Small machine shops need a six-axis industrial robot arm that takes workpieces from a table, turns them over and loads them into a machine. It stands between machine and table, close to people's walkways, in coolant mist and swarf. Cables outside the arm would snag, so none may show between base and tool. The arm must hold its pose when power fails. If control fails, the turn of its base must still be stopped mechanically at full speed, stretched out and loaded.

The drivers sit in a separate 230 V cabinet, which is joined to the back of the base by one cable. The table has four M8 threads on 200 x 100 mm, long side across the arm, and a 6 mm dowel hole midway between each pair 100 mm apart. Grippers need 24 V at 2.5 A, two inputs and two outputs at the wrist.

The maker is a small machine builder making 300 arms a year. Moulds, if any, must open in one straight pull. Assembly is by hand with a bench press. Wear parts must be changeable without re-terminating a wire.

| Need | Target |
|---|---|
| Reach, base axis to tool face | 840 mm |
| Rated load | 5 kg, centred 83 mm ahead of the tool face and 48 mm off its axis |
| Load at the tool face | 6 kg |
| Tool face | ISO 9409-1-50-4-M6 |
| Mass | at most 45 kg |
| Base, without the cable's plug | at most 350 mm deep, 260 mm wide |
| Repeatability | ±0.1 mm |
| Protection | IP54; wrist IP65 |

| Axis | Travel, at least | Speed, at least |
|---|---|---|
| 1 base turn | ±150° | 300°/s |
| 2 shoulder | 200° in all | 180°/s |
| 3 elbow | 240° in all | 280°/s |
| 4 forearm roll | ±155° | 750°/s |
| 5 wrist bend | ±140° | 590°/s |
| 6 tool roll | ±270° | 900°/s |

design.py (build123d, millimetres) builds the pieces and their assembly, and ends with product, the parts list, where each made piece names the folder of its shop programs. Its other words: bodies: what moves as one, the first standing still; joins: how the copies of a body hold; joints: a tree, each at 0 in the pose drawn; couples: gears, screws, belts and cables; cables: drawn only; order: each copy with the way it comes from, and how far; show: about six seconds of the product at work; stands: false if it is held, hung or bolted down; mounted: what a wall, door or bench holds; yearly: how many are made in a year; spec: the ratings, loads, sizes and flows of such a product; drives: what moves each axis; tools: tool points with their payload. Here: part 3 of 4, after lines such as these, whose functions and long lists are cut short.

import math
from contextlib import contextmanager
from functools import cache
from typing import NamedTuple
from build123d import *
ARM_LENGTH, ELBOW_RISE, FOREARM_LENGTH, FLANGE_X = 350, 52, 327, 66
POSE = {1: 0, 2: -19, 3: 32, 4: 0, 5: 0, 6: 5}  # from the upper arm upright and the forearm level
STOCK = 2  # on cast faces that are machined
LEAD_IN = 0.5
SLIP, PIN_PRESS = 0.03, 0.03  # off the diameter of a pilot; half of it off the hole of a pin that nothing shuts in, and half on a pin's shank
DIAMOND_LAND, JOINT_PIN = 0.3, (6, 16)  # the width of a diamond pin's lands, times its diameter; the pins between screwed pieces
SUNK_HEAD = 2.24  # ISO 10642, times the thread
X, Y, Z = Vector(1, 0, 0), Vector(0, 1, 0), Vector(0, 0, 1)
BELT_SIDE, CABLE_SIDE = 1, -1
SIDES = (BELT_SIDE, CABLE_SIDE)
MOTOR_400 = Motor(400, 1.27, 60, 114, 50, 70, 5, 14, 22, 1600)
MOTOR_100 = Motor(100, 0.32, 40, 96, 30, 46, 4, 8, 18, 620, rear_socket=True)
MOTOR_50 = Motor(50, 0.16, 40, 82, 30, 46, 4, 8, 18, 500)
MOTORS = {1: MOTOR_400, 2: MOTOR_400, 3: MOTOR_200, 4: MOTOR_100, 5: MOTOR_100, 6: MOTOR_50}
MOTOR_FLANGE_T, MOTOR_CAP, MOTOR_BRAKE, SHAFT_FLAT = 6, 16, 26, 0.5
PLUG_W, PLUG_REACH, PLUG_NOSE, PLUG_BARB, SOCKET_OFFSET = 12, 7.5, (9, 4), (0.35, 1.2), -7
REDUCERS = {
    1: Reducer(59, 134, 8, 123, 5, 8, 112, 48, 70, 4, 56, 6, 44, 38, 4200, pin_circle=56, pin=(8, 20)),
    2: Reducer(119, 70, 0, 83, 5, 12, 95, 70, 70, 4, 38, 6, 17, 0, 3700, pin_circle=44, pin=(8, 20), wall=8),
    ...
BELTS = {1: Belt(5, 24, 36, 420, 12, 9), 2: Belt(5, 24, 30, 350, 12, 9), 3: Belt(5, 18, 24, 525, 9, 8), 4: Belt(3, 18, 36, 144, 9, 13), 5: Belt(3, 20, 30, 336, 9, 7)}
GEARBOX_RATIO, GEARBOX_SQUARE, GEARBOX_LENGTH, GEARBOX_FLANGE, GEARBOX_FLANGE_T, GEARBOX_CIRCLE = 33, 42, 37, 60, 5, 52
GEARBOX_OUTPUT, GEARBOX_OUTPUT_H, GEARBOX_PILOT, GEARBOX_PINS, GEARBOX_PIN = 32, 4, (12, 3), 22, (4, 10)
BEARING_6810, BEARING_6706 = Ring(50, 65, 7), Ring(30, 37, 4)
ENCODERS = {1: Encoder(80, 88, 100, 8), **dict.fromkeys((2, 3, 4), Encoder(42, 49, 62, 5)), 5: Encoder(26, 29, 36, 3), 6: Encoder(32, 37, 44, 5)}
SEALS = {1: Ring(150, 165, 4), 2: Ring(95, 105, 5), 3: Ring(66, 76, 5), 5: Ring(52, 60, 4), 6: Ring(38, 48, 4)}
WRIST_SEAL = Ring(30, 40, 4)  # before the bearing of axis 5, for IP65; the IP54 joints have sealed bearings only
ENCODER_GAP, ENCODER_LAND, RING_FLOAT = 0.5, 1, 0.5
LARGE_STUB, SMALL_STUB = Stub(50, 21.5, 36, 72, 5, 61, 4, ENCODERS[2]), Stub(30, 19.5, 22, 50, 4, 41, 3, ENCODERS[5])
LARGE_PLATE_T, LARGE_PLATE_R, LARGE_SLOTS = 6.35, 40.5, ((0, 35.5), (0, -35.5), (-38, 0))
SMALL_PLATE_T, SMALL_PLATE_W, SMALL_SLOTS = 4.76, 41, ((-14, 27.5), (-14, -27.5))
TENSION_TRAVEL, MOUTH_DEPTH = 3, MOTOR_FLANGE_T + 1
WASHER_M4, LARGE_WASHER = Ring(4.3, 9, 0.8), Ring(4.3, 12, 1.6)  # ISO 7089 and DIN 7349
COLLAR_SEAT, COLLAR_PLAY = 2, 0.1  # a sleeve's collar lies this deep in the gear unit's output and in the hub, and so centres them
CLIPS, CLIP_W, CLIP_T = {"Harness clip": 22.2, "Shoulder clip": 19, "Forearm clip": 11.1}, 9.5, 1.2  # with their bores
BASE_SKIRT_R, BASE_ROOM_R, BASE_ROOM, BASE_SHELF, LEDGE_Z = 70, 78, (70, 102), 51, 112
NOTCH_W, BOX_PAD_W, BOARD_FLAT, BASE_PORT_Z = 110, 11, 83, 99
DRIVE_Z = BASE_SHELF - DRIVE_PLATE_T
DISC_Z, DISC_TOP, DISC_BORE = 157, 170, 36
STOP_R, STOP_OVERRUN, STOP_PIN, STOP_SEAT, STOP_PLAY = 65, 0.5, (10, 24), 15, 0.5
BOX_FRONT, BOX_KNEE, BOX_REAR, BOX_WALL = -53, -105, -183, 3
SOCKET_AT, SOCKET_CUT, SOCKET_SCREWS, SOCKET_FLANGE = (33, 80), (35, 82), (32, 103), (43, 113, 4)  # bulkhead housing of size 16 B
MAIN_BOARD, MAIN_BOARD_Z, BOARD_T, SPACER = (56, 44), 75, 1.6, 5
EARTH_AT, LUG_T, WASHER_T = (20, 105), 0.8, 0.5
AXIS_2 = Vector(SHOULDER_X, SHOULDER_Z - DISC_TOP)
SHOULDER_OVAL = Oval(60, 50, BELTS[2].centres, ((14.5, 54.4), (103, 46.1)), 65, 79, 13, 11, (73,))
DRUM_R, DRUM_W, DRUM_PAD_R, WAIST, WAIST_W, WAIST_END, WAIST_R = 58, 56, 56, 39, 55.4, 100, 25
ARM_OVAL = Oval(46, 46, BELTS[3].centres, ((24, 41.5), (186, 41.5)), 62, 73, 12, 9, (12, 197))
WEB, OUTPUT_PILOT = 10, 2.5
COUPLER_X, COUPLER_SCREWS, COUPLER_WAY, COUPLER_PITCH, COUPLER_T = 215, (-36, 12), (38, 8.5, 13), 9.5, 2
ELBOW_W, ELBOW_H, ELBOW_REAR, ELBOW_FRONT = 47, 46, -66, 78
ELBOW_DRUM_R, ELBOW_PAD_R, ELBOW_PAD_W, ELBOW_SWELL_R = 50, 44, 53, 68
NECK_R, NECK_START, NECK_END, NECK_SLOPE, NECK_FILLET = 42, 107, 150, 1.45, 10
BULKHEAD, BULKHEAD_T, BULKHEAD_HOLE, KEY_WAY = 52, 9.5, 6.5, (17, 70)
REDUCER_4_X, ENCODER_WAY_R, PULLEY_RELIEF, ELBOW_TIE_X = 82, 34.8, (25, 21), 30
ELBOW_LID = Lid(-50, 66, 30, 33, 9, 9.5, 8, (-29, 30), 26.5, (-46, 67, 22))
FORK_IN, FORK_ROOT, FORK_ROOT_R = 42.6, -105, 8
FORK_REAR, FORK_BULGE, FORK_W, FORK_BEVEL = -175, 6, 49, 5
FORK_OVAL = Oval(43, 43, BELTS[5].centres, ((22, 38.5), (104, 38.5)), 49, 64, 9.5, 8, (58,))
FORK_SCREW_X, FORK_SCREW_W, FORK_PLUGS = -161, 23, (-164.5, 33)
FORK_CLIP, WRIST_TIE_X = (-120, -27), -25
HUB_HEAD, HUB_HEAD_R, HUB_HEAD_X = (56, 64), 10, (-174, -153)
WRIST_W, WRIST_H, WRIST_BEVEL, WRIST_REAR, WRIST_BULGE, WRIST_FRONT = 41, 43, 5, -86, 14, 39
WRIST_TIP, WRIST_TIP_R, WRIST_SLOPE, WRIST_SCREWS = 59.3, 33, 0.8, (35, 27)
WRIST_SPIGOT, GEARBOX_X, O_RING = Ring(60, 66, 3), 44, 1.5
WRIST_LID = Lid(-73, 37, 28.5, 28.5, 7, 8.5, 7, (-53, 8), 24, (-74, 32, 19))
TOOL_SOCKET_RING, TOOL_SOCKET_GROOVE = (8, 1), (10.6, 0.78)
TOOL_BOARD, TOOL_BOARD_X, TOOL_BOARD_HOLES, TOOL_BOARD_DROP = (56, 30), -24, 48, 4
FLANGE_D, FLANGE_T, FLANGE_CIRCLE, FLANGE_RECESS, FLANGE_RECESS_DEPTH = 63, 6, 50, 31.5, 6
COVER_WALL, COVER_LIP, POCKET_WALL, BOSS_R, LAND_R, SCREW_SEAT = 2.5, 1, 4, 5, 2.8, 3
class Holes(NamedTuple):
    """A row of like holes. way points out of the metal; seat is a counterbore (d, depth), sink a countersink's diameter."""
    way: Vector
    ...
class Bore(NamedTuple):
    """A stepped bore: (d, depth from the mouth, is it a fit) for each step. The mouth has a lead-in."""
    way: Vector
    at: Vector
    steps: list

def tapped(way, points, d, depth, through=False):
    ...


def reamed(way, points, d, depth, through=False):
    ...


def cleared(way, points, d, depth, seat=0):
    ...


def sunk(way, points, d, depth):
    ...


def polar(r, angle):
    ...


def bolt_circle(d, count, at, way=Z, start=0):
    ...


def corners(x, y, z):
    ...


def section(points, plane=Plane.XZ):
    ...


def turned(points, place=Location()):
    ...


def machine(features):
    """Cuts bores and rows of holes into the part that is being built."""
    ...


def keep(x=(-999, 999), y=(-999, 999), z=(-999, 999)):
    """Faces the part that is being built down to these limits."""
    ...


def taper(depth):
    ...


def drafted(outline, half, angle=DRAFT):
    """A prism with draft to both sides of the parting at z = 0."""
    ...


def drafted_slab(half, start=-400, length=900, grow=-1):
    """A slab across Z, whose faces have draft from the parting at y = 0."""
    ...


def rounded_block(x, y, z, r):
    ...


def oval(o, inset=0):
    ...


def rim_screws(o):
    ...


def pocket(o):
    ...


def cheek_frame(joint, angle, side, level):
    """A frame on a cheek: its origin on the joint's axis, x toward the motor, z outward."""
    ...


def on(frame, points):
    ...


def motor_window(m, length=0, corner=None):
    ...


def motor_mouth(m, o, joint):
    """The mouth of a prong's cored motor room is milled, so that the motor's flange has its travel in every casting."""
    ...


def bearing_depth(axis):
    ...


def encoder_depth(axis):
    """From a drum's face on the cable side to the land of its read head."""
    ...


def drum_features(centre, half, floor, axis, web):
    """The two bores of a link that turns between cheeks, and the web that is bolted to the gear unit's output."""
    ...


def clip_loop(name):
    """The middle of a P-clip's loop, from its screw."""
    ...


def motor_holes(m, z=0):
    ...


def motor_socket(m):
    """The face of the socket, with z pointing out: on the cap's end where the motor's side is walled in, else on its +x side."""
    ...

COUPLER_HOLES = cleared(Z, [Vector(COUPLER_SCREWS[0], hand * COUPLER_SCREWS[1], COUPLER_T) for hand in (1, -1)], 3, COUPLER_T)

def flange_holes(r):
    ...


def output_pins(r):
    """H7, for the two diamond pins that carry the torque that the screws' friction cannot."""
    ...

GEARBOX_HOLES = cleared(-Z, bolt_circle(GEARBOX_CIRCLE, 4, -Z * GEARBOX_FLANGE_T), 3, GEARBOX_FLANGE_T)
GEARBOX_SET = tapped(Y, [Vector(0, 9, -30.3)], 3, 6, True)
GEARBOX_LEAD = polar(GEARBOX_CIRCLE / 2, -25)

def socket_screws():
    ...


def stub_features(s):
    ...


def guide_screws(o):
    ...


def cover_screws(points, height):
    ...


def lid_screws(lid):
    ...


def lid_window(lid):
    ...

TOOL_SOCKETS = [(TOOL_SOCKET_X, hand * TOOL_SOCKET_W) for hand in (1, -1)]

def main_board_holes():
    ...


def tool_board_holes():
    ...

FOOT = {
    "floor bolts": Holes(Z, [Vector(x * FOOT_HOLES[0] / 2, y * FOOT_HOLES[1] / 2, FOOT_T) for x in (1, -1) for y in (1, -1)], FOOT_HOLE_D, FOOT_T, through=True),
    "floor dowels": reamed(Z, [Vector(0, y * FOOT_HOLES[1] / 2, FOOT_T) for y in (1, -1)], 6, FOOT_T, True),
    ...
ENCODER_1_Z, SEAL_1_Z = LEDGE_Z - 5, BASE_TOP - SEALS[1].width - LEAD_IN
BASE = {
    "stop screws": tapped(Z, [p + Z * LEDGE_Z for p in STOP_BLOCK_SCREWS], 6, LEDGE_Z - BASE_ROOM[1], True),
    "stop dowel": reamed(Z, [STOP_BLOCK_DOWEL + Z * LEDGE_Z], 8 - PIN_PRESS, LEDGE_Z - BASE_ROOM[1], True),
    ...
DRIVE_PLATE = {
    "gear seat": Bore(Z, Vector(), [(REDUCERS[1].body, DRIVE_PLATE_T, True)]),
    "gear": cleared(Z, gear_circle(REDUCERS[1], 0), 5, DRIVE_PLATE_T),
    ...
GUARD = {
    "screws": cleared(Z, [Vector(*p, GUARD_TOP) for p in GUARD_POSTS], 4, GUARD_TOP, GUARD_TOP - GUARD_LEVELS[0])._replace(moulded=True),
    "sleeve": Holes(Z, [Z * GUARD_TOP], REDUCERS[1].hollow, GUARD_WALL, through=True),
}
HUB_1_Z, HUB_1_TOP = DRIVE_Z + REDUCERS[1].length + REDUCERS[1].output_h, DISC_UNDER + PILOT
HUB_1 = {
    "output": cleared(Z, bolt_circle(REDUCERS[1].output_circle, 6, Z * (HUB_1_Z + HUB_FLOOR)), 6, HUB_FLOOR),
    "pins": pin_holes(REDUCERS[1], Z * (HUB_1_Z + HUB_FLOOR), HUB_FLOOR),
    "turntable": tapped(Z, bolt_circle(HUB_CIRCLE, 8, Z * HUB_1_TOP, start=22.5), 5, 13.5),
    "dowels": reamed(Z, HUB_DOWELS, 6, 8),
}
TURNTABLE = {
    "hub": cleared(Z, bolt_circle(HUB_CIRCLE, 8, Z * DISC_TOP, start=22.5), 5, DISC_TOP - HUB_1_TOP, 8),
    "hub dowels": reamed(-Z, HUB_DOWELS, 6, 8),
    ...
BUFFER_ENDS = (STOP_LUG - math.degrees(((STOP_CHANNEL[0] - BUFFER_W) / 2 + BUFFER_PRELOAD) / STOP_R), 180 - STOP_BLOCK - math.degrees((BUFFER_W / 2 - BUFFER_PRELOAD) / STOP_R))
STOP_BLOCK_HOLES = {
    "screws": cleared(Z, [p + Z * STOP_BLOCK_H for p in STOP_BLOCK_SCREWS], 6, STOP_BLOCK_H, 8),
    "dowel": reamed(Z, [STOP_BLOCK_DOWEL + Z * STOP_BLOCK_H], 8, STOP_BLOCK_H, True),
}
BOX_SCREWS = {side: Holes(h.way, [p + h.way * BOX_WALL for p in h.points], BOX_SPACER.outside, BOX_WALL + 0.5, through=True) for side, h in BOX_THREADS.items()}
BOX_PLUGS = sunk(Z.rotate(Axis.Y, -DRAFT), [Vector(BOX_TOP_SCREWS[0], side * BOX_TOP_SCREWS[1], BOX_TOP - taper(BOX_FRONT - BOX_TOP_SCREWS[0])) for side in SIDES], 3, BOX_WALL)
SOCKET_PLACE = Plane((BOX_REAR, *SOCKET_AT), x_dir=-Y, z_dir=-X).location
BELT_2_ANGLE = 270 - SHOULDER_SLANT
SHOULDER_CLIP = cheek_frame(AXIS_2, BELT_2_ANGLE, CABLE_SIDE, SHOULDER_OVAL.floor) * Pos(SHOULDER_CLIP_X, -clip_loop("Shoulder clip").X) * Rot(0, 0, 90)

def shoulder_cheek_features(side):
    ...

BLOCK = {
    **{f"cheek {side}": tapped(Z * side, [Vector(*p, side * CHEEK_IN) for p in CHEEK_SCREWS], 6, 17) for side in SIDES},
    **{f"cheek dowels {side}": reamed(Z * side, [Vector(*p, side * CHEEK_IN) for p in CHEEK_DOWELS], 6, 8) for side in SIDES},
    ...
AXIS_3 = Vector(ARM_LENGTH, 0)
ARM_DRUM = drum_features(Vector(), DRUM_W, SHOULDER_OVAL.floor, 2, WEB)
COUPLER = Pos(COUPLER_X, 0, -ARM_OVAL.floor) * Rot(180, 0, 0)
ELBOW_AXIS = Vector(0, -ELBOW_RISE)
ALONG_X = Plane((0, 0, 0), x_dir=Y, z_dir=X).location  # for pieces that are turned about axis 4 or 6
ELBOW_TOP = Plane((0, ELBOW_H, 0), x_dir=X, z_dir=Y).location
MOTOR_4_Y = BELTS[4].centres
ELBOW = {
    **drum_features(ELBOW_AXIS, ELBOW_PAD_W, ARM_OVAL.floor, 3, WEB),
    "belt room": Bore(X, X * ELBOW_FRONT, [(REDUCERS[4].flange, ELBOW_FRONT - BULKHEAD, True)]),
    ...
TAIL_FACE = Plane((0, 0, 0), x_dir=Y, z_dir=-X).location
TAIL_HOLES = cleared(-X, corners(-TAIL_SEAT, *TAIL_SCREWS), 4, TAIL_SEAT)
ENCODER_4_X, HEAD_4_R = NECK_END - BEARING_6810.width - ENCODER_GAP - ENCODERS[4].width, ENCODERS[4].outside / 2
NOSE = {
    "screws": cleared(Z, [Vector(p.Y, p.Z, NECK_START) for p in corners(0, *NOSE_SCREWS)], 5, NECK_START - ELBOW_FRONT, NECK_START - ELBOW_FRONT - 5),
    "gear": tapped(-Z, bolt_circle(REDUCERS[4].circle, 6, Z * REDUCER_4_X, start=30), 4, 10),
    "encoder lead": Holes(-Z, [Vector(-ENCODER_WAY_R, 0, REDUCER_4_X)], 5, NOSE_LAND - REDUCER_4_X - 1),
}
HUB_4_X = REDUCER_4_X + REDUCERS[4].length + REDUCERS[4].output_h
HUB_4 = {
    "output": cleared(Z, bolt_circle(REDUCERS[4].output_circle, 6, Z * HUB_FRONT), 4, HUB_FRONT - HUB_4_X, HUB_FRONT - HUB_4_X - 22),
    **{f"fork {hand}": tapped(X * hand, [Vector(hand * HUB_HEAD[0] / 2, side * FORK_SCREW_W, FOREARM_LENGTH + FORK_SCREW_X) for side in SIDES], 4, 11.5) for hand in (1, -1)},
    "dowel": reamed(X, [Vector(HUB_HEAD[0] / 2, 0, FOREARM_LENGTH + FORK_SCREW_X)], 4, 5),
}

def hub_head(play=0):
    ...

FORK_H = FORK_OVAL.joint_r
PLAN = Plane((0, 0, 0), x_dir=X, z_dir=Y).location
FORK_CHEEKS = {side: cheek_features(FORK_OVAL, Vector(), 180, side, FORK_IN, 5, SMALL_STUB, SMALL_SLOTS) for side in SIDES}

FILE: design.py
FORK = {
    **{f"hub {hand}": sunk(Y * hand, [Vector(FORK_SCREW_X, hand * FORK_H, side * FORK_SCREW_W) for side in SIDES], 4, FORK_H - HUB_HEAD[0] / 2 + 1) for hand in (1, -1)},
    "dowel": reamed(Y, [Vector(FORK_SCREW_X, FORK_H, 0)], 4 - PIN_PRESS, FORK_H - HUB_HEAD[0] / 2, True),
    # blind screws at the root's corners
    **{f"plugs {side}": Holes(Z * side, [Vector(FORK_PLUGS[0], hand * FORK_PLUGS[1], side * (FORK_W - taper(FORK_PLUGS[1]))) for hand in (1, -1)], 3, 9, "tap", sink=SUNK_HEAD * 3 + 0.1)
       for side in SIDES},
}
FOREARM_CLIP = Pos(*FORK_CLIP, -FORK_OVAL.floor) * Rot(180, 0, -90)
FORK_CHEEKS[CABLE_SIDE]["clip"] = tapped(-Z, [FOREARM_CLIP.position], 4, 9)


def bevelled_block(rear, bulge, front, half, low, high, bevel):
    """A cast block with a bowed rear, parted at y = 0; its long edges are bevelled from bevel (y, z) on."""
    with BuildPart() as block:
        with BuildSketch(mode=Mode.PRIVATE) as plan:
            with BuildLine():
                bow = ThreePointArc((rear + bulge, half), (rear, 0), (rear + bulge, -half))
                Polyline(bow @ 1, (front, -half), (front, half), bow @ 0)
            make_face()
        add(drafted(plan.sketch, high + 1).moved(PLAN))
        y, z = bevel
        side = [(high, z - (high - y)), (y - 10, z + 10), (10 - y, z + 10), (-low, z - (low - y))]
        extrude(section(side + [(a, -b) for a, b in reversed(side)], Plane.YZ), 400, both=True, mode=Mode.INTERSECT)
    return block.part


def fork_casting():
    o = FORK_OVAL
    with BuildPart() as casting:
        extrude(oval(o).moved(cheek_frame(Vector(), 180, BELT_SIDE, 0)), o.rim + 5, both=True)
        add(drafted_slab(o.rim + STOCK + 0.5), mode=Mode.INTERSECT)
        add(bevelled_block(FORK_REAR, FORK_BULGE, FORK_ROOT - 5, FORK_W, FORK_H, FORK_H, (FORK_H - FORK_BEVEL, FORK_W)))
        with BuildPart(mode=Mode.SUBTRACT) as gap:
            add(drafted_slab(FORK_IN, FORK_ROOT - 5, grow=1))
            extrude(section([(FORK_ROOT, 0), (FORK_ROOT - taper(60), -60), (99, -60), (99, 60), (FORK_ROOT - taper(60), 60)], Plane.XY), 99, both=True, mode=Mode.INTERSECT)
            fillet([e for e in gap.edges() if e.center().X < FORK_ROOT + 1 and abs(abs(e.center().Y) - 30) < 1], FORK_ROOT_R)
    return casting.part


def fork_core():
    with BuildPart() as core:
        extrude(motor_window(MOTOR_100, 6).moved(Pos(-FORK_OVAL.length - 6.5, 0)), FORK_OVAL.rim + 25, both=True)
        add(rounded_block((-167, -140), (-11, 11), (-FORK_OVAL.rim - 25, 0), 5))
    return core.part


def hub_pocket():
    return hub_head().moved(Pos(HUB_HEAD_X[1], 0) * ALONG_X)


def make_forearm_fork():
    o = FORK_OVAL
    with BuildPart() as fork:
        add(fork_casting())
        add(fork_core(), mode=Mode.SUBTRACT)
        keep(z=(-o.rim, o.rim))
        extrude(hub_pocket(), -30, mode=Mode.SUBTRACT)
        for side in SIDES:
            extrude(pocket(o).moved(cheek_frame(Vector(), 180, side, o.rim)), o.floor - o.rim, mode=Mode.SUBTRACT)
            machine(FORK_CHEEKS[side])
        extrude(motor_mouth(MOTORS[5], o, Vector()), -MOUTH_DEPTH, mode=Mode.SUBTRACT)
        machine(FORK)
    return fork.part


# ================================================================ wrist
WRIST_TOP = Plane((0, WRIST_H, 0), x_dir=X, z_dir=Y).location
WRIST_WEB = 5
O_RING_ROOM = 1.15
WRIST = {
    **drum_features(Vector(), WRIST_W, FORK_OVAL.floor, 5, WRIST_WEB),
    "nose seat": Bore(X, X * WRIST_FRONT, [(WRIST_SPIGOT.outside + 4, O_RING_ROOM, False), (WRIST_SPIGOT.outside, WRIST_SPIGOT.width + 0.3, True), (WRIST_SPIGOT.bore, 14, False)]),
    "nose": tapped(X, corners(WRIST_FRONT, *WRIST_SCREWS), 4, 10),
    "lid": tapped(Y, on(WRIST_TOP, lid_screws(WRIST_LID)), 3, 7),
}
WRIST_OUTLINE = [(up * y, across * z) for up, across, order in ((1, 1, 1), (-1, 1, -1), (-1, -1, 1), (1, -1, -1))
                 for y, z in [(WRIST_H, WRIST_W - WRIST_BEVEL), (WRIST_H - WRIST_BEVEL, WRIST_W)][::order]]


def wrist_casting():
    return bevelled_block(WRIST_REAR, WRIST_BULGE + 1, WRIST_FRONT + STOCK + 0.5, WRIST_W + STOCK + 0.5, WRIST_H, WRIST_H + STOCK, (WRIST_H - WRIST_BEVEL, WRIST_W))


def wrist_core():
    with BuildPart() as core:
        add(rounded_block((-69, 26), (-27, 31), (-27.5, 23), 6))
        add(rounded_block((-73, WRIST_TIE_X + 5), (-27, 31), (-32, 0), 6))
        add(rounded_block((-78, 0), (-24, 28), (-20.5, 20.5), 6))
        extrude(lid_window(WRIST_LID).moved(WRIST_TOP), 22, both=True)
        add(turned([(0, 18), (22, 18), (WRIST_SPIGOT.bore / 2 - STOCK, 26), (WRIST_SPIGOT.bore / 2 - STOCK, WRIST_FRONT + 25), (0, WRIST_FRONT + 25)], ALONG_X))
    return core.part


def make_wrist_housing():
    with BuildPart() as wrist:
        add(wrist_casting())
        add(wrist_core(), mode=Mode.SUBTRACT)
        keep(x=(-999, WRIST_FRONT), y=(-999, WRIST_H), z=(-WRIST_W, WRIST_W))
        machine(WRIST)
    return wrist.part


WRIST_NOSE_R = 57.5
ENCODER_6_X, HEAD_6_R = WRIST_TIP - SEALS[6].width - 1 - ENCODERS[6].width, ENCODERS[6].outside / 2
WRIST_NOSE_SECTION = [
    (GEARBOX_FLANGE / 2, WRIST_FRONT - WRIST_SPIGOT.width, LEAD_IN), ((WRIST_SPIGOT.outside - SLIP) / 2, WRIST_FRONT - WRIST_SPIGOT.width, LEAD_IN), ((WRIST_SPIGOT.outside - SLIP) / 2, WRIST_FRONT),
    (WRIST_NOSE_R, WRIST_FRONT), (WRIST_NOSE_R, WRIST_TIP - WRIST_SLOPE * (WRIST_NOSE_R - WRIST_TIP_R)), (WRIST_TIP_R, WRIST_TIP), (SEALS[6].outside / 2, WRIST_TIP, LEAD_IN),
    (SEALS[6].outside / 2, WRIST_TIP - SEALS[6].width), (HEAD_6_R, WRIST_TIP - SEALS[6].width), (HEAD_6_R, ENCODER_6_X),
    (HEAD_6_R - ENCODER_LAND, ENCODER_6_X), (HEAD_6_R - ENCODER_LAND, GEARBOX_X), (GEARBOX_FLANGE / 2, GEARBOX_X)]
WRIST_NOSE = {
    "screws": cleared(Z, [Vector(p.Y, p.Z, WRIST_TIP) for p in corners(0, *WRIST_SCREWS)], 4, WRIST_TIP - WRIST_FRONT, WRIST_TIP - WRIST_FRONT - 4),
    "gearbox": tapped(-Z, bolt_circle(GEARBOX_CIRCLE, 4, Z * GEARBOX_X), 3, 8),
}
LEAD_WAY_DEPTH = ENCODER_6_X - GEARBOX_X + 0.5


def lead_way():
    with BuildSketch(Plane.XY.offset(GEARBOX_X)) as way:
        SlotCenterPoint(GEARBOX_LEAD * 0.8, GEARBOX_LEAD, 5)
    return way.sketch


def make_wrist_nose():
    with BuildPart() as nose:
        revolve(section(WRIST_NOSE_SECTION), Axis.Z)
        extrude(section(WRIST_OUTLINE, Plane.XY), FLANGE_X, dir=Z, mode=Mode.INTERSECT)
        extrude(lead_way(), LEAD_WAY_DEPTH, mode=Mode.SUBTRACT)  # for the encoder's lead
        machine(WRIST_NOSE)
    return nose.part


FLANGE_SEAT = GEARBOX_X + GEARBOX_OUTPUT_H
FLANGE_SHOULDER, FLANGE_SPIGOT = ENCODER_6_X + ENCODERS[6].width, (GEARBOX_PILOT[0] - SLIP) / 2
FLANGE_SECTION = [(0, FLANGE_SEAT - OUTPUT_PILOT), (FLANGE_SPIGOT, FLANGE_SEAT - OUTPUT_PILOT, 0.3), (FLANGE_SPIGOT, FLANGE_SEAT), ((ENCODERS[6].bore - SLIP) / 2, FLANGE_SEAT, 0.3),
                  ((ENCODERS[6].bore - SLIP) / 2, FLANGE_SHOULDER), (SEALS[6].bore / 2, FLANGE_SHOULDER, LEAD_IN), (SEALS[6].bore / 2, FLANGE_X - FLANGE_T),
                  (FLANGE_D / 2, FLANGE_X - FLANGE_T, 0.3), (FLANGE_D / 2, FLANGE_X, LEAD_IN), (FLANGE_RECESS / 2, FLANGE_X, LEAD_IN),
                  (FLANGE_RECESS / 2, FLANGE_X - FLANGE_RECESS_DEPTH), (0, FLANGE_X - FLANGE_RECESS_DEPTH)]
# With 7 kN in its screw of class 10.9, the seat of 32 stays shut to 31 N m; the rated load at the peak of axis 5 asks 18. Two diamond pins carry the torque.
FLANGE = {
    "tool": tapped(Z, bolt_circle(FLANGE_CIRCLE, 4, Z * FLANGE_X, start=45), 6, FLANGE_T, True),
    "tool dowel": reamed(Z, [Vector(-FLANGE_CIRCLE / 2, 0, FLANGE_X)], 6, FLANGE_T, True),
    "small dowel": reamed(Z, [Vector(FLANGE_CIRCLE / 2, 0, FLANGE_X)], 4, FLANGE_T, True),
    "screw": sunk(Z, [Z * (FLANGE_X - FLANGE_RECESS_DEPTH)], 5, FLANGE_X - FLANGE_RECESS_DEPTH - FLANGE_SEAT + OUTPUT_PILOT),
    "dowels": reamed(-Z, bolt_circle(GEARBOX_PINS, 2, Z * FLANGE_SEAT), GEARBOX_PIN[0], GEARBOX_PIN[1] / 2 + 0.5),
}


def make_tool_flange():
    with BuildPart() as flange:
        revolve(section(FLANGE_SECTION), Axis.Z)
        machine(FLANGE)
    return flange.part


BASE_AT = Rot(0, 0, -90)
SHOULDER_AT = Plane((0, 0, DISC_TOP), x_dir=-Y, z_dir=-X).location
ARM_AT = SHOULDER_AT * Pos(AXIS_2) * Rot(0, 0, 90 - POSE[2])
ELBOW_AT = ARM_AT * Pos(AXIS_3) * Rot(0, 0, -90 - POSE[3]) * Pos(-ELBOW_AXIS)
NOSE_AT = ELBOW_AT * ALONG_X
WRIST_AT = ELBOW_AT * Pos(FOREARM_LENGTH, 0)
WRIST_NOSE_AT = WRIST_AT * ALONG_X
FLANGE_AT = WRIST_NOSE_AT * Rot(0, 0, POSE[6])
FLIP = Rot(180, 0, 0)
LINKS = ("base", "shoulder", "upper arm", "elbow", "forearm", "wrist", "flange")
FORKS = {2: (SHOULDER_AT, SHOULDER_OVAL, AXIS_2, BELT_2_ANGLE), 3: (ARM_AT, ARM_OVAL, AXIS_3, 180), 5: (WRIST_AT, FORK_OVAL, Vector(), 180)}


def cheek_at(axis, side, level):
    frame, _, joint, angle = FORKS[axis]
    return frame * cheek_frame(joint, angle, side, level)


GEAR_AT = {1: BASE_AT * Plane((0, 0, DRIVE_Z), x_dir=-X, z_dir=-Z).location, 4: ELBOW_AT * Plane((REDUCER_4_X, 0, 0), x_dir=Y, z_dir=-X).location,
           **{axis: cheek_at(axis, BELT_SIDE, o.floor) for axis, (_, o, _, _) in FORKS.items()}}
GEARBOX_AT = WRIST_NOSE_AT * Pos(0, 0, GEARBOX_X)
MOTOR_AT = {**{axis: GEAR_AT[axis] * Pos(BELTS[axis].centres, 0) for axis in (1, 2, 3, 5)},
            4: ELBOW_AT * Pos(BULKHEAD, MOTOR_4_Y) * ALONG_X, 6: GEARBOX_AT * Pos(0, 0, -GEARBOX_LENGTH)}
SOCKET_TURN = {1: 90, 2: 0, 3: 0, 4: 180, 5: 0, 6: 0}  # which way each motor's socket looks
PLUG_AT = {axis: at * Rot(0, 0, SOCKET_TURN[axis]) * motor_socket(MOTORS[axis]) * Rot(0, 0, 90 * (axis == 6)) for axis, at in MOTOR_AT.items()}
CLIP_AT = {"Harness clip": GEAR_AT[1] * Plane(DRIVE_PLATE["clip"].points[0], x_dir=X, z_dir=Y).location,
           "Shoulder clip": SHOULDER_AT * SHOULDER_CLIP, "Forearm clip": WRIST_AT * FOREARM_CLIP}
MAIN_BOARD_AT = BASE_AT * Plane((-BOARD_FLAT - SPACER, 0, MAIN_BOARD_Z), x_dir=-Y, z_dir=-X).location
TOOL_BOARD_AT = WRIST_AT * WRIST_TOP * Pos(TOOL_BOARD_X, 0, -TOOL_BOARD_DROP) * FLIP

# ================================================================ build sheet: every copy with its place, body and step
PLACES, BODIES, JOINS, ORDER, NAMED = {}, {link: [] for link in LINKS}, [], [], {}
open_steps = [ORDER]


def heading(frame, way=Z):
    return [round(v, 5) for v in (frame * Pos(way)).position - frame.position]


def spot(frame, *point):
    return [round(v, 3) for v in (frame * Pos(*point)).position]


def copies(piece, body, *places):
    """Books copies of a piece, and gives their names."""
    before = len(PLACES.setdefault(piece, []))
    PLACES[piece] += places
    names = [f"{piece}-{before + k + 1}" for k in range(len(places))]
    BODIES.setdefault(body, []).extend(names)
    return names


def put(names, frame=None, way=Z, travel=40, **how):
    open_steps[-1].append({"put": names, **({"from": heading(frame, way), "travel": travel} if frame is not None else {}), **how})
    return names[0]


def fit(piece, body, place, way=Z, travel=40):
    """One copy, which comes along a direction of its own frame; way None starts a group."""
    return put(copies(piece, body, place), None if way is None else place, way, travel)


@contextmanager
def group(name, frame=None, way=Z, travel=40, **how):
    """What is built on the bench first, and then goes in as one."""
    open_steps.append([])
    yield
    steps = open_steps.pop()
    open_steps[-1].append({"group": name, "steps": steps})
    put([f"@{name}"], frame, way, travel, **how)


def screws(size, body, frame, holes, below=None, travel=60):
    places = [frame * at for at in holes.places(below)]
    put(copies(size, body, *places), places[0], Z, travel)


def dowels(size, body, frame, holes, host, length):
    places = [frame * at for at in holes.places(length / 2)]
    names = copies(size, body, *places)
    put(names, places[0], Z, length)
    JOINS.extend([name, host, "press"] for name in names)


def pin_pair(host, body, frame, holes, size=JOINT_PIN, piloted=False):
    """A dowel and a diamond pin, or two diamond pins where a pilot centres the joint. They are pressed half into the host, over an anvil,
    by a punch that clocks the diamonds to give way along the line of the pair."""
    across = (holes.points[1] - holes.points[0]).cross(holes.way)
    for kind, mouth in zip(("Diamond pin" if piloted else "Dowel", "Diamond pin"), holes.points):
        place = frame * Plane(mouth - holes.way * size[1] / 2, x_dir=across, z_dir=holes.way).location
        JOINS.append([fit("{} {}x{}".format(kind, *size), body, place, Z, size[1]), host, "press"])


def drive_pins(axis, output_at):
    """Where the pins that a gear unit's output drives stand in the link: frame, holes and size."""
    r = REDUCERS[axis]
    return output_at, output_pins(r)._replace(way=Z), r.pin


def bearing(size, bodies, place, way=Z):
    """Its outer and its inner ring go in together."""
    pair = [copies(f"Bearing {size} {ring}", body, place)[0] for ring, body in zip(("outer", "inner"), bodies)]
    put(pair, place, way, 50)
    return pair


def read_head(axis, body, housing, place, way=Z):
    JOINS.append([fit(f"Encoder {ENCODERS[axis].bore} stator", body, place, way, 60), housing, "glue"])


def shaft_with_ring(axis, name, body, place, ring_at, travel=60, pins=()):
    """On the bench the shaft gets its pins, and the code ring is glued against its shoulder, where it is seen; they go in as one."""
    with group(f"shaft {axis}", place, Z, travel):
        shaft = fit(name, body, place, None)
        for pair in pins:
            pin_pair(shaft, body, *pair, piloted=True)
        JOINS.append([fit(f"Encoder {ENCODERS[axis].bore} rotor", body, ring_at, -Z), shaft, "glue"])
    return shaft


def set_screw(belt, body, pulley_at, shaft):
    length = 4 if belt.pitch == 5 else 3
    place = pulley_at * Plane((0, shaft / 2 - SHAFT_FLAT + length, belt.width / 2), z_dir=Y).location
    fit(f"Set screw M{length}x{length}", body, place)


def motor(axis):
    m, at, host = MOTORS[axis], MOTOR_AT[axis], LINKS[axis - 1]
    turn, name = at * Rot(0, 0, SOCKET_TURN[axis]), f"Motor {m.watts} W"
    parts = [copies(f"{name} {part}", host, turn)[0] for part in ("stator", "brake", "encoder")] + copies(f"{name} rotor", f"rotor {axis}", at)
    NAMED["motor", axis], NAMED["socket", axis] = [parts[0], parts[-1]], parts[2]
    return parts


def motor_screws(axis):
    m = MOTORS[axis]
    screws(f"Screw M{m.screw}x12", LINKS[axis - 1], MOTOR_AT[axis], Holes(-Z, motor_holes(m, -MOTOR_FLANGE_T), 0, 0), travel=m.length + 10)


def screws_on_washers(size, washer, thickness, body, frame, holes, travel=60):
    places = [frame * at for at in holes.places()]
    put(copies(washer, body, *places), places[0], Z, travel)
    screws(size, body, frame, holes, -thickness, travel)


def belt_motor(axis, **how):
    """Motor, plate and pulley are joined on the bench. The plate's screws are drawn tight once the belt is on and tensioned."""
    m, b, at, host = MOTORS[axis], BELTS[axis], MOTOR_AT[axis], LINKS[axis - 1]
    large = m.square == MOTOR_400.square
    with group(f"motor {axis}", **(how or dict(frame=at, travel=m.length + 40))):
        put(motor(axis))
        fit("Large motor plate" if large else "Elbow motor plate" if axis == 4 else "Small motor plate", host, at)
        motor_screws(axis)
        pulley_at = at * Pos(0, 0, REDUCER_4_X - BULKHEAD - b.level - b.width if axis == 4 else b.level)
        NAMED["motor pulley", axis] = fit(f"Motor pulley {b.motor_teeth}T {b.pitch}M", f"rotor {axis}", pulley_at)
        JOINS.append([NAMED["motor pulley", axis], NAMED["motor", axis][1], "glue"])
        set_screw(b, f"rotor {axis}", pulley_at, m.shaft)
    if axis == 4:
        screws_on_washers("Screw M4x16", "Large washer", LARGE_WASHER.width, host, at, Holes(-Z, [Vector(*p, -BULKHEAD_T) for p in SMALL_SLOTS], 0, 0), 130)
    else:
        size, slots, t = ("Screw M4x14", LARGE_SLOTS, LARGE_PLATE_T) if large else ("Screw M4x12", SMALL_SLOTS, SMALL_PLATE_T)
        screws_on_washers(size, "Washer M4", WASHER_M4.width, host, at, Holes(Z, [Vector(*p, t) for p in slots], 0, 0))


def gear_unit(axis, output_at, screw=None):
    r, b, at, host = REDUCERS[axis], BELTS[axis], GEAR_AT[axis], LINKS[axis - 1]
    with group(f"gear {axis}", at, Z, r.length + 70):
        parts = [copies(f"Reducer {axis} {part}", body, place)[0] for part, body, place in (("case", host, at), ("output", LINKS[axis], output_at), ("input", f"input {axis}", at))]
        put(parts)
        NAMED["gear", axis] = [parts[2], parts[1]]
        NAMED["pulley", axis] = fit(f"Pulley {axis}", f"input {axis}", at * Pos(0, 0, b.level))
        JOINS.append([NAMED["pulley", axis], parts[2], "glue"])
        set_screw(b, f"input {axis}", at * Pos(0, 0, b.level), r.shaft)
    if screw:
        screws(screw, host, at, flange_holes(r))


def lay_belt(axis):
    """A closed belt, looped over the motor's pulley and slid on to the other while the motor is pushed in."""
    NAMED["belt", axis] = put(copies(f"Belt {axis}", LINKS[axis - 1], GEAR_AT[axis] * Pos(0, 0, BELTS[axis].level)), in_place="wound")


def line_drum(axis, housing, centre_at, half, size):
    """Pins, seals, read head and bearing go into a link before it goes between its cheeks."""
    link = LINKS[axis]
    pin_pair(housing, link, *drive_pins(axis, centre_at * Pos(0, 0, FORKS[axis][1].floor)), piloted=True)
    JOINS.append([fit(f"Seal {axis}", link, centre_at * Pos(0, 0, half - SEALS[axis].width)), housing, "press"])
    read_head(axis, link, housing, centre_at * Pos(0, 0, encoder_depth(axis) - half) * FLIP)
    outer, _ = bearing(size, (link, LINKS[axis - 1]), centre_at * Pos(0, 0, bearing_depth(axis) - half), -Z)
    JOINS.append([outer, housing, "press"])
    if bearing_depth(axis):
        JOINS.append([fit("Wrist seal", link, centre_at * Pos(0, 0, WRIST_SEAL.width - half) * FLIP), housing, "press"])


def bolt_gear(axis, link_at, centre, drum, output_screw, flange_screw=None):
    """The gear unit comes from the belt side, and its output is bolted from the cable side."""
    gear_unit(axis, link_at * Pos(centre + Z * FORKS[axis][1].floor), flange_screw)
    output = drum["output"]
    screws(output_screw, LINKS[axis], link_at, Holes(-Z, [p - Z * output.depth for p in output.points], 0, 0), travel=110)


def close_joint(axis, name, stub, screw):
    """The stub axle slides in the bearing, so it can be drawn again; motor and belt follow."""
    at, host = cheek_at(axis, CABLE_SIDE, FORKS[axis][1].floor), LINKS[axis - 1]
    shaft_with_ring(axis, name, host, at, at * Pos(0, 0, -stub.length))
    screws(screw, host, at, stub_features(stub)["flange"])
    belt_motor(axis)
    lay_belt(axis)


def close_cover(name, axis):
    o, host = FORKS[axis][1], LINKS[axis - 1]
    for side, kind in zip(SIDES, ("belt", "cable")):
        at = cheek_at(axis, side, o.rim)
        fit(f"{name} gasket", host, at)
        if side == BELT_SIDE:
            fit(f"{name} {kind} cover", host, at)
        else:
            with group(f"{name} cover", at):
                fit(f"{name} {kind} cover", host, at, None)
                put(copies("Cable guide", host, *(at * Pos(x, 0, o.height - COVER_WALL) for x in o.guides)), at, -Z, 20)
                screws("Sunk screw M3x8", host, at, guide_screws(o), 0.05)
        screws("Screw M3x8", host, at, cover_screws(rim_screws(o), o.height))


def mount_cheek(name, side):
    JOINS.append([fit(name, "shoulder", SHOULDER_AT, Z * side), block, "glue"])
    screws("Screw M6x30", "shoulder", SHOULDER_AT, shoulder_cheek_features(side)["block"])


# Screws that join metal go in with thread locker, which also seals the threads that run through a wall. It cracks PC-ABS, so screws that bear on
# plastic have a dry nylon patch instead; sunk heads in plastic carry no load, take 0.3 N m and sit on neutral silicone.
# "glue" is retaining compound on rings and pulleys, which a puller parts again, flange sealant between screwed faces, and adhesive only on the box's seal

# axis 1: board from behind, drive from below, stop, hub and turntable from above
base = fit("Base housing", "base", BASE_AT, None)
supports = copies("Board support", "base", *(MAIN_BOARD_AT * Pos(*p, -SPACER) for p in main_board_holes()))
put(supports, MAIN_BOARD_AT)
board = fit("Distribution board", "base", MAIN_BOARD_AT)
JOINS += [[board, support, "snap"] for support in supports]
earth_at = BASE_AT * Plane(BASE["earth"].points[0], x_dir=Y, z_dir=-X).location
fit("Earth lug", "base", earth_at)
fit("Lock washer", "base", earth_at * Pos(0, 0, LUG_T))
fit("Screw M4x8", "base", earth_at * Pos(0, 0, LUG_T + WASHER_T))
fit("Drive plate", "base", GEAR_AT[1], Z, 60)
gear_unit(1, GEAR_AT[1], "Screw M5x25")
belt_motor(1)
lay_belt(1)
fit("Belt guard", "base", GEAR_AT[1])
screws("Screw M4x16", "base", GEAR_AT[1], GUARD["screws"])
pin_pair(base, "base", BASE_AT, BASE["dowels"])
JOINS.append([fit("Foot plate", "base", BASE_AT, -Z), base, "glue"])
screws("Screw M6x16", "base", BASE_AT, FOOT["screws"])
read_head(1, "base", base, BASE_AT * Pos(0, 0, ENCODER_1_Z))
stop_at = BASE_AT * Pos(0, 0, LEDGE_Z)
dowels("Dowel 8x20", "base", BASE_AT, BASE["stop dowel"], base, 20)
fit("Stop block", "base", stop_at, Z, 60)
screws("Screw M6x20", "base", stop_at, STOP_BLOCK_HOLES["screws"])
put(copies("Stop buffer", "base", stop_at, stop_at * Rot(0, 0, -sum(BUFFER_ENDS))), stop_at, Z, 60)
fit("Stop ring", "base", stop_at, Z, 60)
fit("Sleeve 1", "shoulder", BASE_AT * Pos(0, 0, HUB_1_Z + COLLAR_SEAT), Z, 150)
shaft_with_ring(1, "Turntable hub", "shoulder", BASE_AT, BASE_AT * Pos(0, 0, ENCODER_1_Z), 80, [drive_pins(1, GEAR_AT[1]), (BASE_AT, HUB_1["dowels"])])
screws("Screw M6x25", "shoulder", BASE_AT, HUB_1["output"], travel=80)
JOINS.append([fit("Seal 1", "base", BASE_AT * Pos(0, 0, SEAL_1_Z)), base, "press"])
with group("turntable", BASE_AT):
    disc = fit("Turntable", "shoulder", BASE_AT, None)
    JOINS.append([fit("Stop pin", "shoulder", BASE_AT * TURNTABLE["stop pin"].places(STOP_SEAT)[0]), disc, "press"])
    pin_pair(disc, "shoulder", BASE_AT, TURNTABLE["dowels"])
screws("Screw M5x25", "shoulder", BASE_AT, TURNTABLE["hub"])

# shoulder
with group("shoulder block", SHOULDER_AT, Y):
    block = fit("Shoulder block", "shoulder", SHOULDER_AT, None)
    for side in SIDES:
        pin_pair(block, "shoulder", SHOULDER_AT, BLOCK[f"cheek dowels {side}"])
screws("Screw M6x45", "shoulder", SHOULDER_AT, BLOCK["rear screws"], travel=90)
screws("Screw M6x35", "shoulder", SHOULDER_AT, BLOCK["front screws"], travel=140)
plugs = copies("Blanking plug", "shoulder", *(SHOULDER_AT * at for at in BLOCK["plug seats"].places()))
put(plugs, SHOULDER_AT, Y)
JOINS += [[block, disc, "glue"], *([plug, block, "press"] for plug in plugs)]
mount_cheek("Shoulder belt cheek", BELT_SIDE)

# axis 2: the arm, with its gear unit in it, is pushed on to the belt cheek, and the cable cheek closes the fork
with group("upper arm", path=[heading(ARM_AT, -Z * 32), heading(ARM_AT, X * 140)]):
    line_drum(2, fit("Upper arm", "upper arm", ARM_AT, None), ARM_AT, DRUM_W, "6810")
    bolt_gear(2, ARM_AT, Vector(), ARM_DRUM, "Screw M6x20")
screws("Screw M5x16", "shoulder", SHOULDER_AT, shoulder_cheek_features(BELT_SIDE)["gear"])
mount_cheek("Shoulder cable cheek", CABLE_SIDE)
close_joint(2, "Large stub axle", LARGE_STUB, "Screw M4x12")

# axis 3
with group("elbow", ARM_AT, X, 160):
    elbow = fit("Elbow housing", "elbow", ELBOW_AT, None)
    line_drum(3, elbow, ELBOW_AT * Pos(ELBOW_AXIS), ELBOW_PAD_W, "6810")
    screws("Sunk screw M4x8", "elbow", ELBOW_AT, ELBOW["plug"], 0.05)
    belt_motor(4, path=[heading(ELBOW_AT, -Y * 17), heading(ELBOW_AT, X * 140)])
bolt_gear(3, ELBOW_AT, ELBOW_AXIS, ELBOW, "Screw M5x20", "Screw M4x10")
close_joint(3, "Large stub axle", LARGE_STUB, "Screw M4x12")

# axis 4: the neck slides in on two guide studs with the motor let down. The belt lies open under the lid's window, where it is spread over the pulley's lead-in;
# the motor is then lifted with a spring balance and clamped from the tail
lay_belt(4)
with group("neck", NOSE_AT):
    nose = fit("Elbow nose", "elbow", NOSE_AT, None)
    gear_unit(4, GEAR_AT[4], "Screw M4x12")
    fit("Sleeve 4", "forearm", NOSE_AT * Pos(0, 0, HUB_4_X + COLLAR_SEAT), Z, 110)
    read_head(4, "elbow", nose, NOSE_AT * Pos(0, 0, ENCODER_4_X))
    outer, inner = bearing("6810", LINKS[3:5], NOSE_AT * Pos(0, 0, NECK_END - BEARING_6810.width))
    hub = shaft_with_ring(4, "Forearm hub", "forearm", NOSE_AT, NOSE_AT * Pos(0, 0, ENCODER_4_X))
    screws("Screw M4x30", "forearm", NOSE_AT, HUB_4["output"])
    JOINS.append([outer, nose, "press"])
screws("Screw M5x16", "elbow", NOSE_AT, NOSE["screws"])
fork = fit("Forearm fork", "forearm", WRIST_AT, X)
pin = fit("Pull dowel", "forearm", WRIST_AT * FORK["dowel"].places(20)[0])
JOINS += [[nose, elbow, "glue"], [fork, hub, "glue"], [pin, fork, "press"]]
for hand in (1, -1):
    screws("Sunk screw M4x25", "forearm", WRIST_AT, FORK[f"hub {hand}"], 0.05)
    screws("Sunk screw M3x8", "forearm", WRIST_AT, FORK[f"plugs {hand}"], 0.05)

# axis 5
with group("wrist", WRIST_AT, X, 140):
    line_drum(5, fit("Wrist housing", "wrist", WRIST_AT, None), WRIST_AT, WRIST_W, "6706")
bolt_gear(5, WRIST_AT, Vector(), WRIST, "Screw M3x10", "Screw M3x8")
close_joint(5, "Small stub axle", SMALL_STUB, "Screw M3x10")

# axis 6
fit("O-ring", "wrist", WRIST_NOSE_AT * Pos(0, 0, WRIST_FRONT - O_RING_ROOM / 2))
with group("axis 6", WRIST_NOSE_AT, Z, 130):
    nose = fit("Wrist nose", "wrist", WRIST_NOSE_AT, None)
    read_head(6, "wrist", nose, WRIST_NOSE_AT * Pos(0, 0, ENCODER_6_X))
    JOINS.append([fit("Seal 6", "wrist", WRIST_NOSE_AT * Pos(0, 0, WRIST_TIP - SEALS[6].width)), nose, "press"])
    output_at = FLANGE_AT * Pos(0, 0, GEARBOX_X)
    gearbox = copies("Gearbox case", "wrist", GEARBOX_AT) + copies("Gearbox output", "flange", output_at) + copies("Gearbox input", "rotor 6", GEARBOX_AT)
    put(gearbox, GEARBOX_AT, -Z)
    NAMED["gear", 6] = [gearbox[2], gearbox[1]]
    screws("Screw M3x10", "wrist", GEARBOX_AT, GEARBOX_HOLES)
    put(motor(6), GEARBOX_AT, -Z)
    motor_screws(6)
    screws("Set screw M3x3", "rotor 6", GEARBOX_AT, GEARBOX_SET, 6 - MOTOR_50.shaft / 2 + SHAFT_FLAT, 30)
    flange = shaft_with_ring(6, "Tool flange", "flange", FLANGE_AT, FLANGE_AT * Pos(0, 0, ENCODER_6_X), pins=[(FLANGE_AT, FLANGE["dowels"], GEARBOX_PIN)])
    screws("Sunk screw M5x25", "flange", FLANGE_AT, FLANGE["screw"], 0.05)
screws("Screw M4x12", "wrist", WRIST_NOSE_AT, WRIST_NOSE["screws"])

# the harness is drawn in, plugged and made fast to the metal, with the joints at mid-range
fit("Harness coupler", "upper arm", ARM_AT * COUPLER)
screws("Screw M3x8", "upper arm", ARM_AT * COUPLER, COUPLER_HOLES)
for axis, at in PLUG_AT.items():
    way_in = dict(path=[heading(at, Z * PLUG_NOSE[1]), heading(at, -X * 70)]) if axis == 2 else dict(frame=at, travel=60)
    JOINS.append([put(copies("Motor plug", LINKS[axis - 1], at), **way_in), NAMED["socket", axis], "snap"])
for (name, at), body in zip(CLIP_AT.items(), ("base", "shoulder", "forearm")):
    fit(name, body, at)
    fit("Screw M4x10", body, at * Pos(0, 0, 2 * CLIP_T))
for name, axis, at in (("Cable tie", 4, ELBOW_AT * Pos(ELBOW_TIE_X, MOTOR_4_Y) * ALONG_X * Rot(0, 0, 180)), ("Wrist cable tie", 6, WRIST_AT * Pos(WRIST_TIE_X, 0) * ALONG_X * Rot(0, 0, -90))):
    JOINS.append([put(copies(name, LINKS[axis - 1], at), in_place="tied"), NAMED["motor", axis][0], "tie"])

# lids, covers and rear box
lid_at = WRIST_AT * WRIST_TOP
fit("Wrist lid gasket", "wrist", lid_at)
with group("wrist lid", lid_at):
    fit("Wrist lid", "wrist", lid_at, None)
    put(copies("Socket O-ring", "wrist", *(lid_at * Pos(*p, WRIST_LID.height + TOOL_SOCKET_GROOVE[1] / 2) for p in TOOL_SOCKETS)), lid_at)
    put(copies("Tool socket", "wrist", *(lid_at * Pos(*p, WRIST_LID.height) for p in TOOL_SOCKETS)), lid_at)
    put(copies("Socket nut", "wrist", *(lid_at * Pos(*p, WRIST_LID.height - COVER_WALL - 2) for p in TOOL_SOCKETS)), lid_at, -Z)
    fit("Tool board", "wrist", TOOL_BOARD_AT)
    screws("Tapping screw", "wrist", TOOL_BOARD_AT, Holes(Z, [Vector(*p, BOARD_T) for p in tool_board_holes()], 0, 0))
screws("Screw M3x8", "wrist", lid_at, cover_screws(lid_screws(WRIST_LID), WRIST_LID.height))
lid_at = ELBOW_AT * ELBOW_TOP
fit("Elbow lid gasket", "elbow", lid_at)
fit("Elbow lid", "elbow", lid_at)
screws("Screw M3x8", "elbow", lid_at, cover_screws(lid_screws(ELBOW_LID), ELBOW_LID.height))
fit("Tail gasket", "elbow", ELBOW_AT * Pos(ELBOW_REAR, 0) * TAIL_FACE)
fit("Elbow tail", "elbow", ELBOW_AT * Pos(ELBOW_REAR, 0), -X)
screws("Screw M4x12", "elbow", ELBOW_AT * Pos(ELBOW_REAR, 0), TAIL_HOLES)
for name, axis in (("Forearm", 5), ("Arm", 3), ("Shoulder", 2)):
    close_cover(name, axis)
with group("rear box", BASE_AT, -X, 140):
    box, socket_at = fit("Rear box", "base", BASE_AT, None), BASE_AT * SOCKET_PLACE
    fit("Socket gasket", "base", socket_at)
    fit("Main socket", "base", socket_at)
    screws("Screw M4x14", "base", socket_at, Holes(Z, [Vector(*p, SOCKET_FLANGE[2]) for p in socket_screws()], 0, 0))
    screws_on_washers("Nut M4", "Washer M4", WASHER_M4.width, "base", socket_at, Holes(-Z, [Vector(*p, -BOX_WALL) for p in socket_screws()], 0, 0))
    screws("Sunk screw M3x8", "base", BASE_AT, BOX_PLUGS, 0.05)
    screws("Nut M3", "base", BASE_AT, Holes(-BOX_PLUGS.way, BOX_PLUGS.points, 0, 0), -BOX_WALL)
    JOINS.append([fit("Box seal", "base", BASE_AT, X, 60), box, "glue"])
for side in SIDES:
    screws("Box spacer", "base", BASE_AT, BOX_SCREWS[side], BOX_WALL)
    screws("Button screw M4x12", "base", BASE_AT, BOX_SCREWS[side])

# ================================================================ harness
# Rails, all from the cabinet through the main socket:
#   motor phases   six servo drivers on a 325 V DC link, which the braking chopper holds to 390 V; peak 8.4 A (400 W), 4.8 A (200 W), 3 A (100 W), 1.8 A (50 W)
#   24 V brakes    one safe output for each brake, 0.3 A each; a pair in that motor's lead
#   5 V feedback   from each driver to its motor's encoder, which also reads the winding's PTC, 0.15 A; a screened pair in the same lead, beside the earth core
#   24 V arm       2 A to the distribution board, which is fused at 0.5 A and makes 5 V, 0.6 A for the six output encoders
#   encoder bus    RS-485, biased on the distribution board, from read head to read head and terminated in the last; heads 1 and 4 hang on stubs of under 0.3 m
#   24 V tool      2.5 A from an output of its own, which cuts off electronically at 2.7 A and resets, so a short at the tool spares the encoders and the 3 A plugs;
#                  with an RS-485 pair of its own to the tool board, which gives each of the two M8 sockets 24 V, an input and an output
#   earth          a 1.5 mm2 core to the lug on the base; each further link is bonded through its motor's lead
# The main socket's modules, from the top; behind them each motor's lead parts into a power tail and a signal tail, which are left off
#   power, 400 V 16 A   three phases and earth each of motors 1 and 2
#   signal, 32 V 4 A    the brake and feedback pairs, 24 V arm, encoder bus, 24 V tool and its pair; one screen contact for each two motors, and one for the tool
#   power, 400 V 16 A   three phases and earth each of motors 3 and 4
#   power, 400 V 16 A   three phases and earth each of motors 5 and 6
#   the frame's earth contact, which closes first, takes the core to the base
# The drivers trip on overload. The motors are closed and cool through their bare plates into the castings, so the arm has no vents.
# The stop buttons on the cabinet and its panel cut the drivers' torque in two channels, and the brakes then close.
#
# The leads have no jackets: they are loose, fine-stranded 600 V ETFE cores in an open braid, so that a joint winds them into a slack helix and twists no sheath.
#   motors 1 and 2   7 mm: 4 x 0.75 mm2 (1.5 across), 2 x 0.25 mm2 (1.0) and a screened pair (2.6), which pack to 5.2
#   motors 3 to 6    6 mm: the same with 4 x 0.34 mm2 (1.15), which pack to 4.7
#   tool             4.5 mm: 2 x 0.5 mm2 and a screened pair;  encoder bus 3 mm: 4 x 0.14 mm2, and 2 mm past the elbow: 4 x 0.05 mm2
# Each joint has the harness held on both sides, on metal or on a motor, with a bow of slack between:
#   axis 1, +-171 deg   base clip to shoulder clip, 520 mm        axis 2, +-116   shoulder clip to coupler, 290
#   axis 3, +-138       coupler to the tie on motor 4, 230        axis 4, +-176   that tie to the forearm clip, 220
#   axis 5, +-158       forearm clip to the tie on motor 6, 175; the worst, where a bundle of 11 winds up by 5 deg and a core's insulation shears by 1 %
# Belts 1 and 4 lie round the harness. It parts at the main socket's clip-in modules, the plugs of motor 1 and the board, at the coupler, and at plugs on the thin encoder leads
# under the elbow lid, and these ends pass through the belts: no contact is unpinned. Lacing and small plugs are left off
FRAMES = dict(zip(LINKS, (BASE_AT, SHOULDER_AT, ARM_AT, ELBOW_AT, WRIST_AT, WRIST_AT)))
CHEEK_2 = cheek_at(2, CABLE_SIDE, 0)
SOCKET_BACK, LEAD_R, BEND = BOX_REAR + 10, 27.5, 3.1  # bends have so many diameters of radius
LEADS = {"motor 1": 7, "motor 2": 7, "motor 3": 6, "motor 4": 6, "motor 5": 6, "motor 6": 6, "tool": 4.5, "bus": 3, "thin bus": 2}
# how the leads lie in the bundle: across it and over it
SEVEN = {"motor 2": (-6.9, -3.1), "tool": (-1.1, -2), "motor 4": (4.3, -2.4), "bus": (8.8, -1.5), "motor 6": (-4.6, 3), "motor 5": (1.4, 3), "motor 3": (7.5, 3)}
SIX = {name: (across - 1.4, over - 0.6) for name, (across, over) in SEVEN.items() if name != "motor 2"}
FLAT = {"bus": (-12.7, 0), "motor 6": (-7.9, 0), "tool": (-2.3, 0), "motor 5": (3.3, 0), "motor 4": (9.7, 0), "motor 3": (16, 0)}
WAYS = {name: ((k - 2) * COUPLER_PITCH, 0) for k, name in enumerate(list(FLAT)[:5])}
FOUR = {"motor 5": (3.1, -1.8), "motor 6": (-3.1, -1.8), "tool": (0.3, 2.6), "thin bus": (-3.2, 3)}
THREE = {"motor 6": (-2.4, 0), "tool": (3, 0), "thin bus": (0.9, 3.3)}


def leg(body, *points, frame=None):
    return [(body, ((FRAMES[body] if frame is None else frame) * Pos(*p)).position, 0) for p in points]


def bundle(body, lay, across, *points, frame=None, spread=1):
    """Corners of the bundle's middle line; across is the way in which it lies flat."""
    frame = FRAMES[body] if frame is None else frame
    return [(body, (frame * Pos(*p)).position, Vector(heading(frame, Vector(across))), {name: Vector(place) * spread for name, place in lay.items()}) for p in points]


def strand(name, trunk):
    """One lead's corners, wherever it lies in the bundle; it bends there no tighter than its neighbours."""
    runs = [(after[1] - before[1]).normalized() for before, after in zip(trunk, trunk[1:])]
    way = []
    for (body, at, across, lay), coming, going in zip(trunk, runs[:1] + runs, runs + runs[-1:]):
        if name in lay:
            along = (coming + going).normalized()
            over = along.cross(across).normalized()
            beside, turn = over.cross(along) * lay[name].X + over * lay[name].Y, going - coming
            mitre = turn * beside.dot(turn) / (4 * along.dot(going) * (1 + along.dot(going)))
            way.append((body, at + beside + mitre, LEADS["motor 3"]))
    return way


def cable(d, finish, *legs):
    """Straight runs between the corners, joined by bends."""
    way = [corner for part in legs for corner in part]
    through = [(*way[0][:2], (way[1][1] - way[0][1]).normalized())]
    for (_, before, _), (body, here, neighbour), (_, after, _) in zip(way, way[1:], way[2:]):
        coming, going = (here - before).normalized(), (after - here).normalized()
        reach = BEND * max(d, neighbour) * math.tan(math.radians(coming.get_angle(going)) / 2)
        through += [(body, here - coming * reach, coming), (body, here + going * reach, going)] if reach > 0.3 else [(body, here, going)]
    through.append((*way[-1][:2], (way[-1][1] - way[-2][1]).normalized()))
    return {"d": d, "finish": finish, "through": [[body, [round(v, 2) for v in p], [round(v, 4) for v in t]] for body, p, t in through]}


def in_clip(name):
    return (CLIP_AT[name] * Pos(clip_loop(name))).position


CLIP_1, CLIP_2, CLIP_5 = ((frame.inverse() * Pos(in_clip(name))).position for frame, name in zip((BASE_AT, CHEEK_2, WRIST_AT), CLIPS))
WELL_Z, ARM_RUN, FORK_RUN = 9.3, -ARM_OVAL.floor - COUPLER_T - COUPLER_WAY[2] / 2, -60.8
# from the base clip under the guard and up the sleeve, through the shoulder's cheek and stub axle, and past motor 3 to the coupler
LOWER = [
    *bundle("base", SEVEN, -Y, CLIP_1 + Z * 6, CLIP_1 - Y * 1.2 - Z * 18),
    *bundle("base", SEVEN, (-0.3, -0.9, -0.3), (-49, 37, 16)),
    *bundle("base", SEVEN, (-0.8, -0.6, 0), (-37, 36, WELL_Z), (2, -3, WELL_Z)),
    *bundle("base", SEVEN, (-0.8, -0.6, 0), (1, -1, 45), spread=1.1),
    *bundle("shoulder", SEVEN, -X, (3, -10, 0), spread=1.1),
    *bundle("shoulder", SIX, (-0.4, 1, 0), (147, 17, 0), frame=CHEEK_2),
    *bundle("shoulder", SIX, Y, (147, 17, 34), (130, 12, CLIP_2.Z), CLIP_2 + X * 14, (0, 0, CLIP_2.Z + 1), frame=CHEEK_2),
    *bundle("upper arm", SIX, Y, (0, 0, -32), (45, 0, -32), spread=1.1),
    *bundle("upper arm", FLAT, Y, (101, -9, -32)),
    *bundle("upper arm", {name: FLAT[name] for name in WAYS}, Y, (147, -9, ARM_RUN)),
    *bundle("upper arm", WAYS, Y, (COUPLER_X - 28, 0, ARM_RUN), (COUPLER_X - COUPLER_WAY[0] / 2, 0, ARM_RUN)),
]
# from the coupler through the stub axle of axis 3, the sleeve of axis 4 and the forearm's cheek, to the side of motor 6
UPPER = [
    *bundle("upper arm", WAYS, Y, (COUPLER_X + COUPLER_WAY[0] / 2, 0, ARM_RUN), (COUPLER_X + 28, 0, ARM_RUN)),
    *bundle("upper arm", FLAT, Y, (285, 15, ARM_RUN), (ARM_LENGTH + 1, -0.5, ARM_RUN - 1.5)),
    *bundle("elbow", FLAT, -X, (0, -ELBOW_RISE, -26)),
    *bundle("elbow", FOUR, (-1, 1, 0), (0, 3.8, -3)),
    *bundle("elbow", FOUR, Y, (ELBOW_TIE_X + 8, 3.8, 0), (60, 0, 0)),
    *bundle("forearm", FOUR, Y, (-190, 0, 0), (-159.5, 0, 0)),
    *bundle("forearm", FOUR, Y, (-159.5, -2, CLIP_5.Z)),
    *bundle("forearm", THREE, Y, CLIP_5 - X * 8, CLIP_5 + X * 8, (-62, 2, FORK_RUN), (4, 0, FORK_RUN)),
    *bundle("wrist", THREE, Y, (4, 0, -23.4), (WRIST_TIE_X, 0, -23.4)),
]


def from_socket(name, y, z):
    """From the back of the main socket to above the base clip."""
    over = (BASE_AT.inverse() * Pos(strand(name, LOWER)[0][1])).position
    return leg("base", (SOCKET_BACK, y, z), (over.X, over.Y, z))


def from_board(name):
    over = (BASE_AT.inverse() * Pos(strand(name, LOWER)[0][1])).position
    return leg("base", (-93, 27, MAIN_BOARD_Z), (over.X, over.Y, MAIN_BOARD_Z))


def to_plug(axis, run):
    """The last corner, and the end in the motor's plug."""
    return leg(LINKS[axis - 1], (PLUG_REACH + run, 0, PLUG_W / 2), (PLUG_REACH, 0, PLUG_W / 2), frame=PLUG_AT[axis])


def at_encoder(axis, angle, z):
    """From the read head of a drum, along the axis."""
    centre, half, r = {2: (Vector(), DRUM_W, LEAD_R), 3: (ELBOW_AXIS, ELBOW_PAD_W, LEAD_R), 5: (Vector(), WRIST_W, 15.9)}[axis]
    return leg(LINKS[axis], *(centre + polar(r, angle) + Z * level for level in (encoder_depth(axis) - half, z)))


POWER, TOOL, DATA, EARTH = "orange rubber", "black rubber", "#6a4a9c rubber", "green rubber"
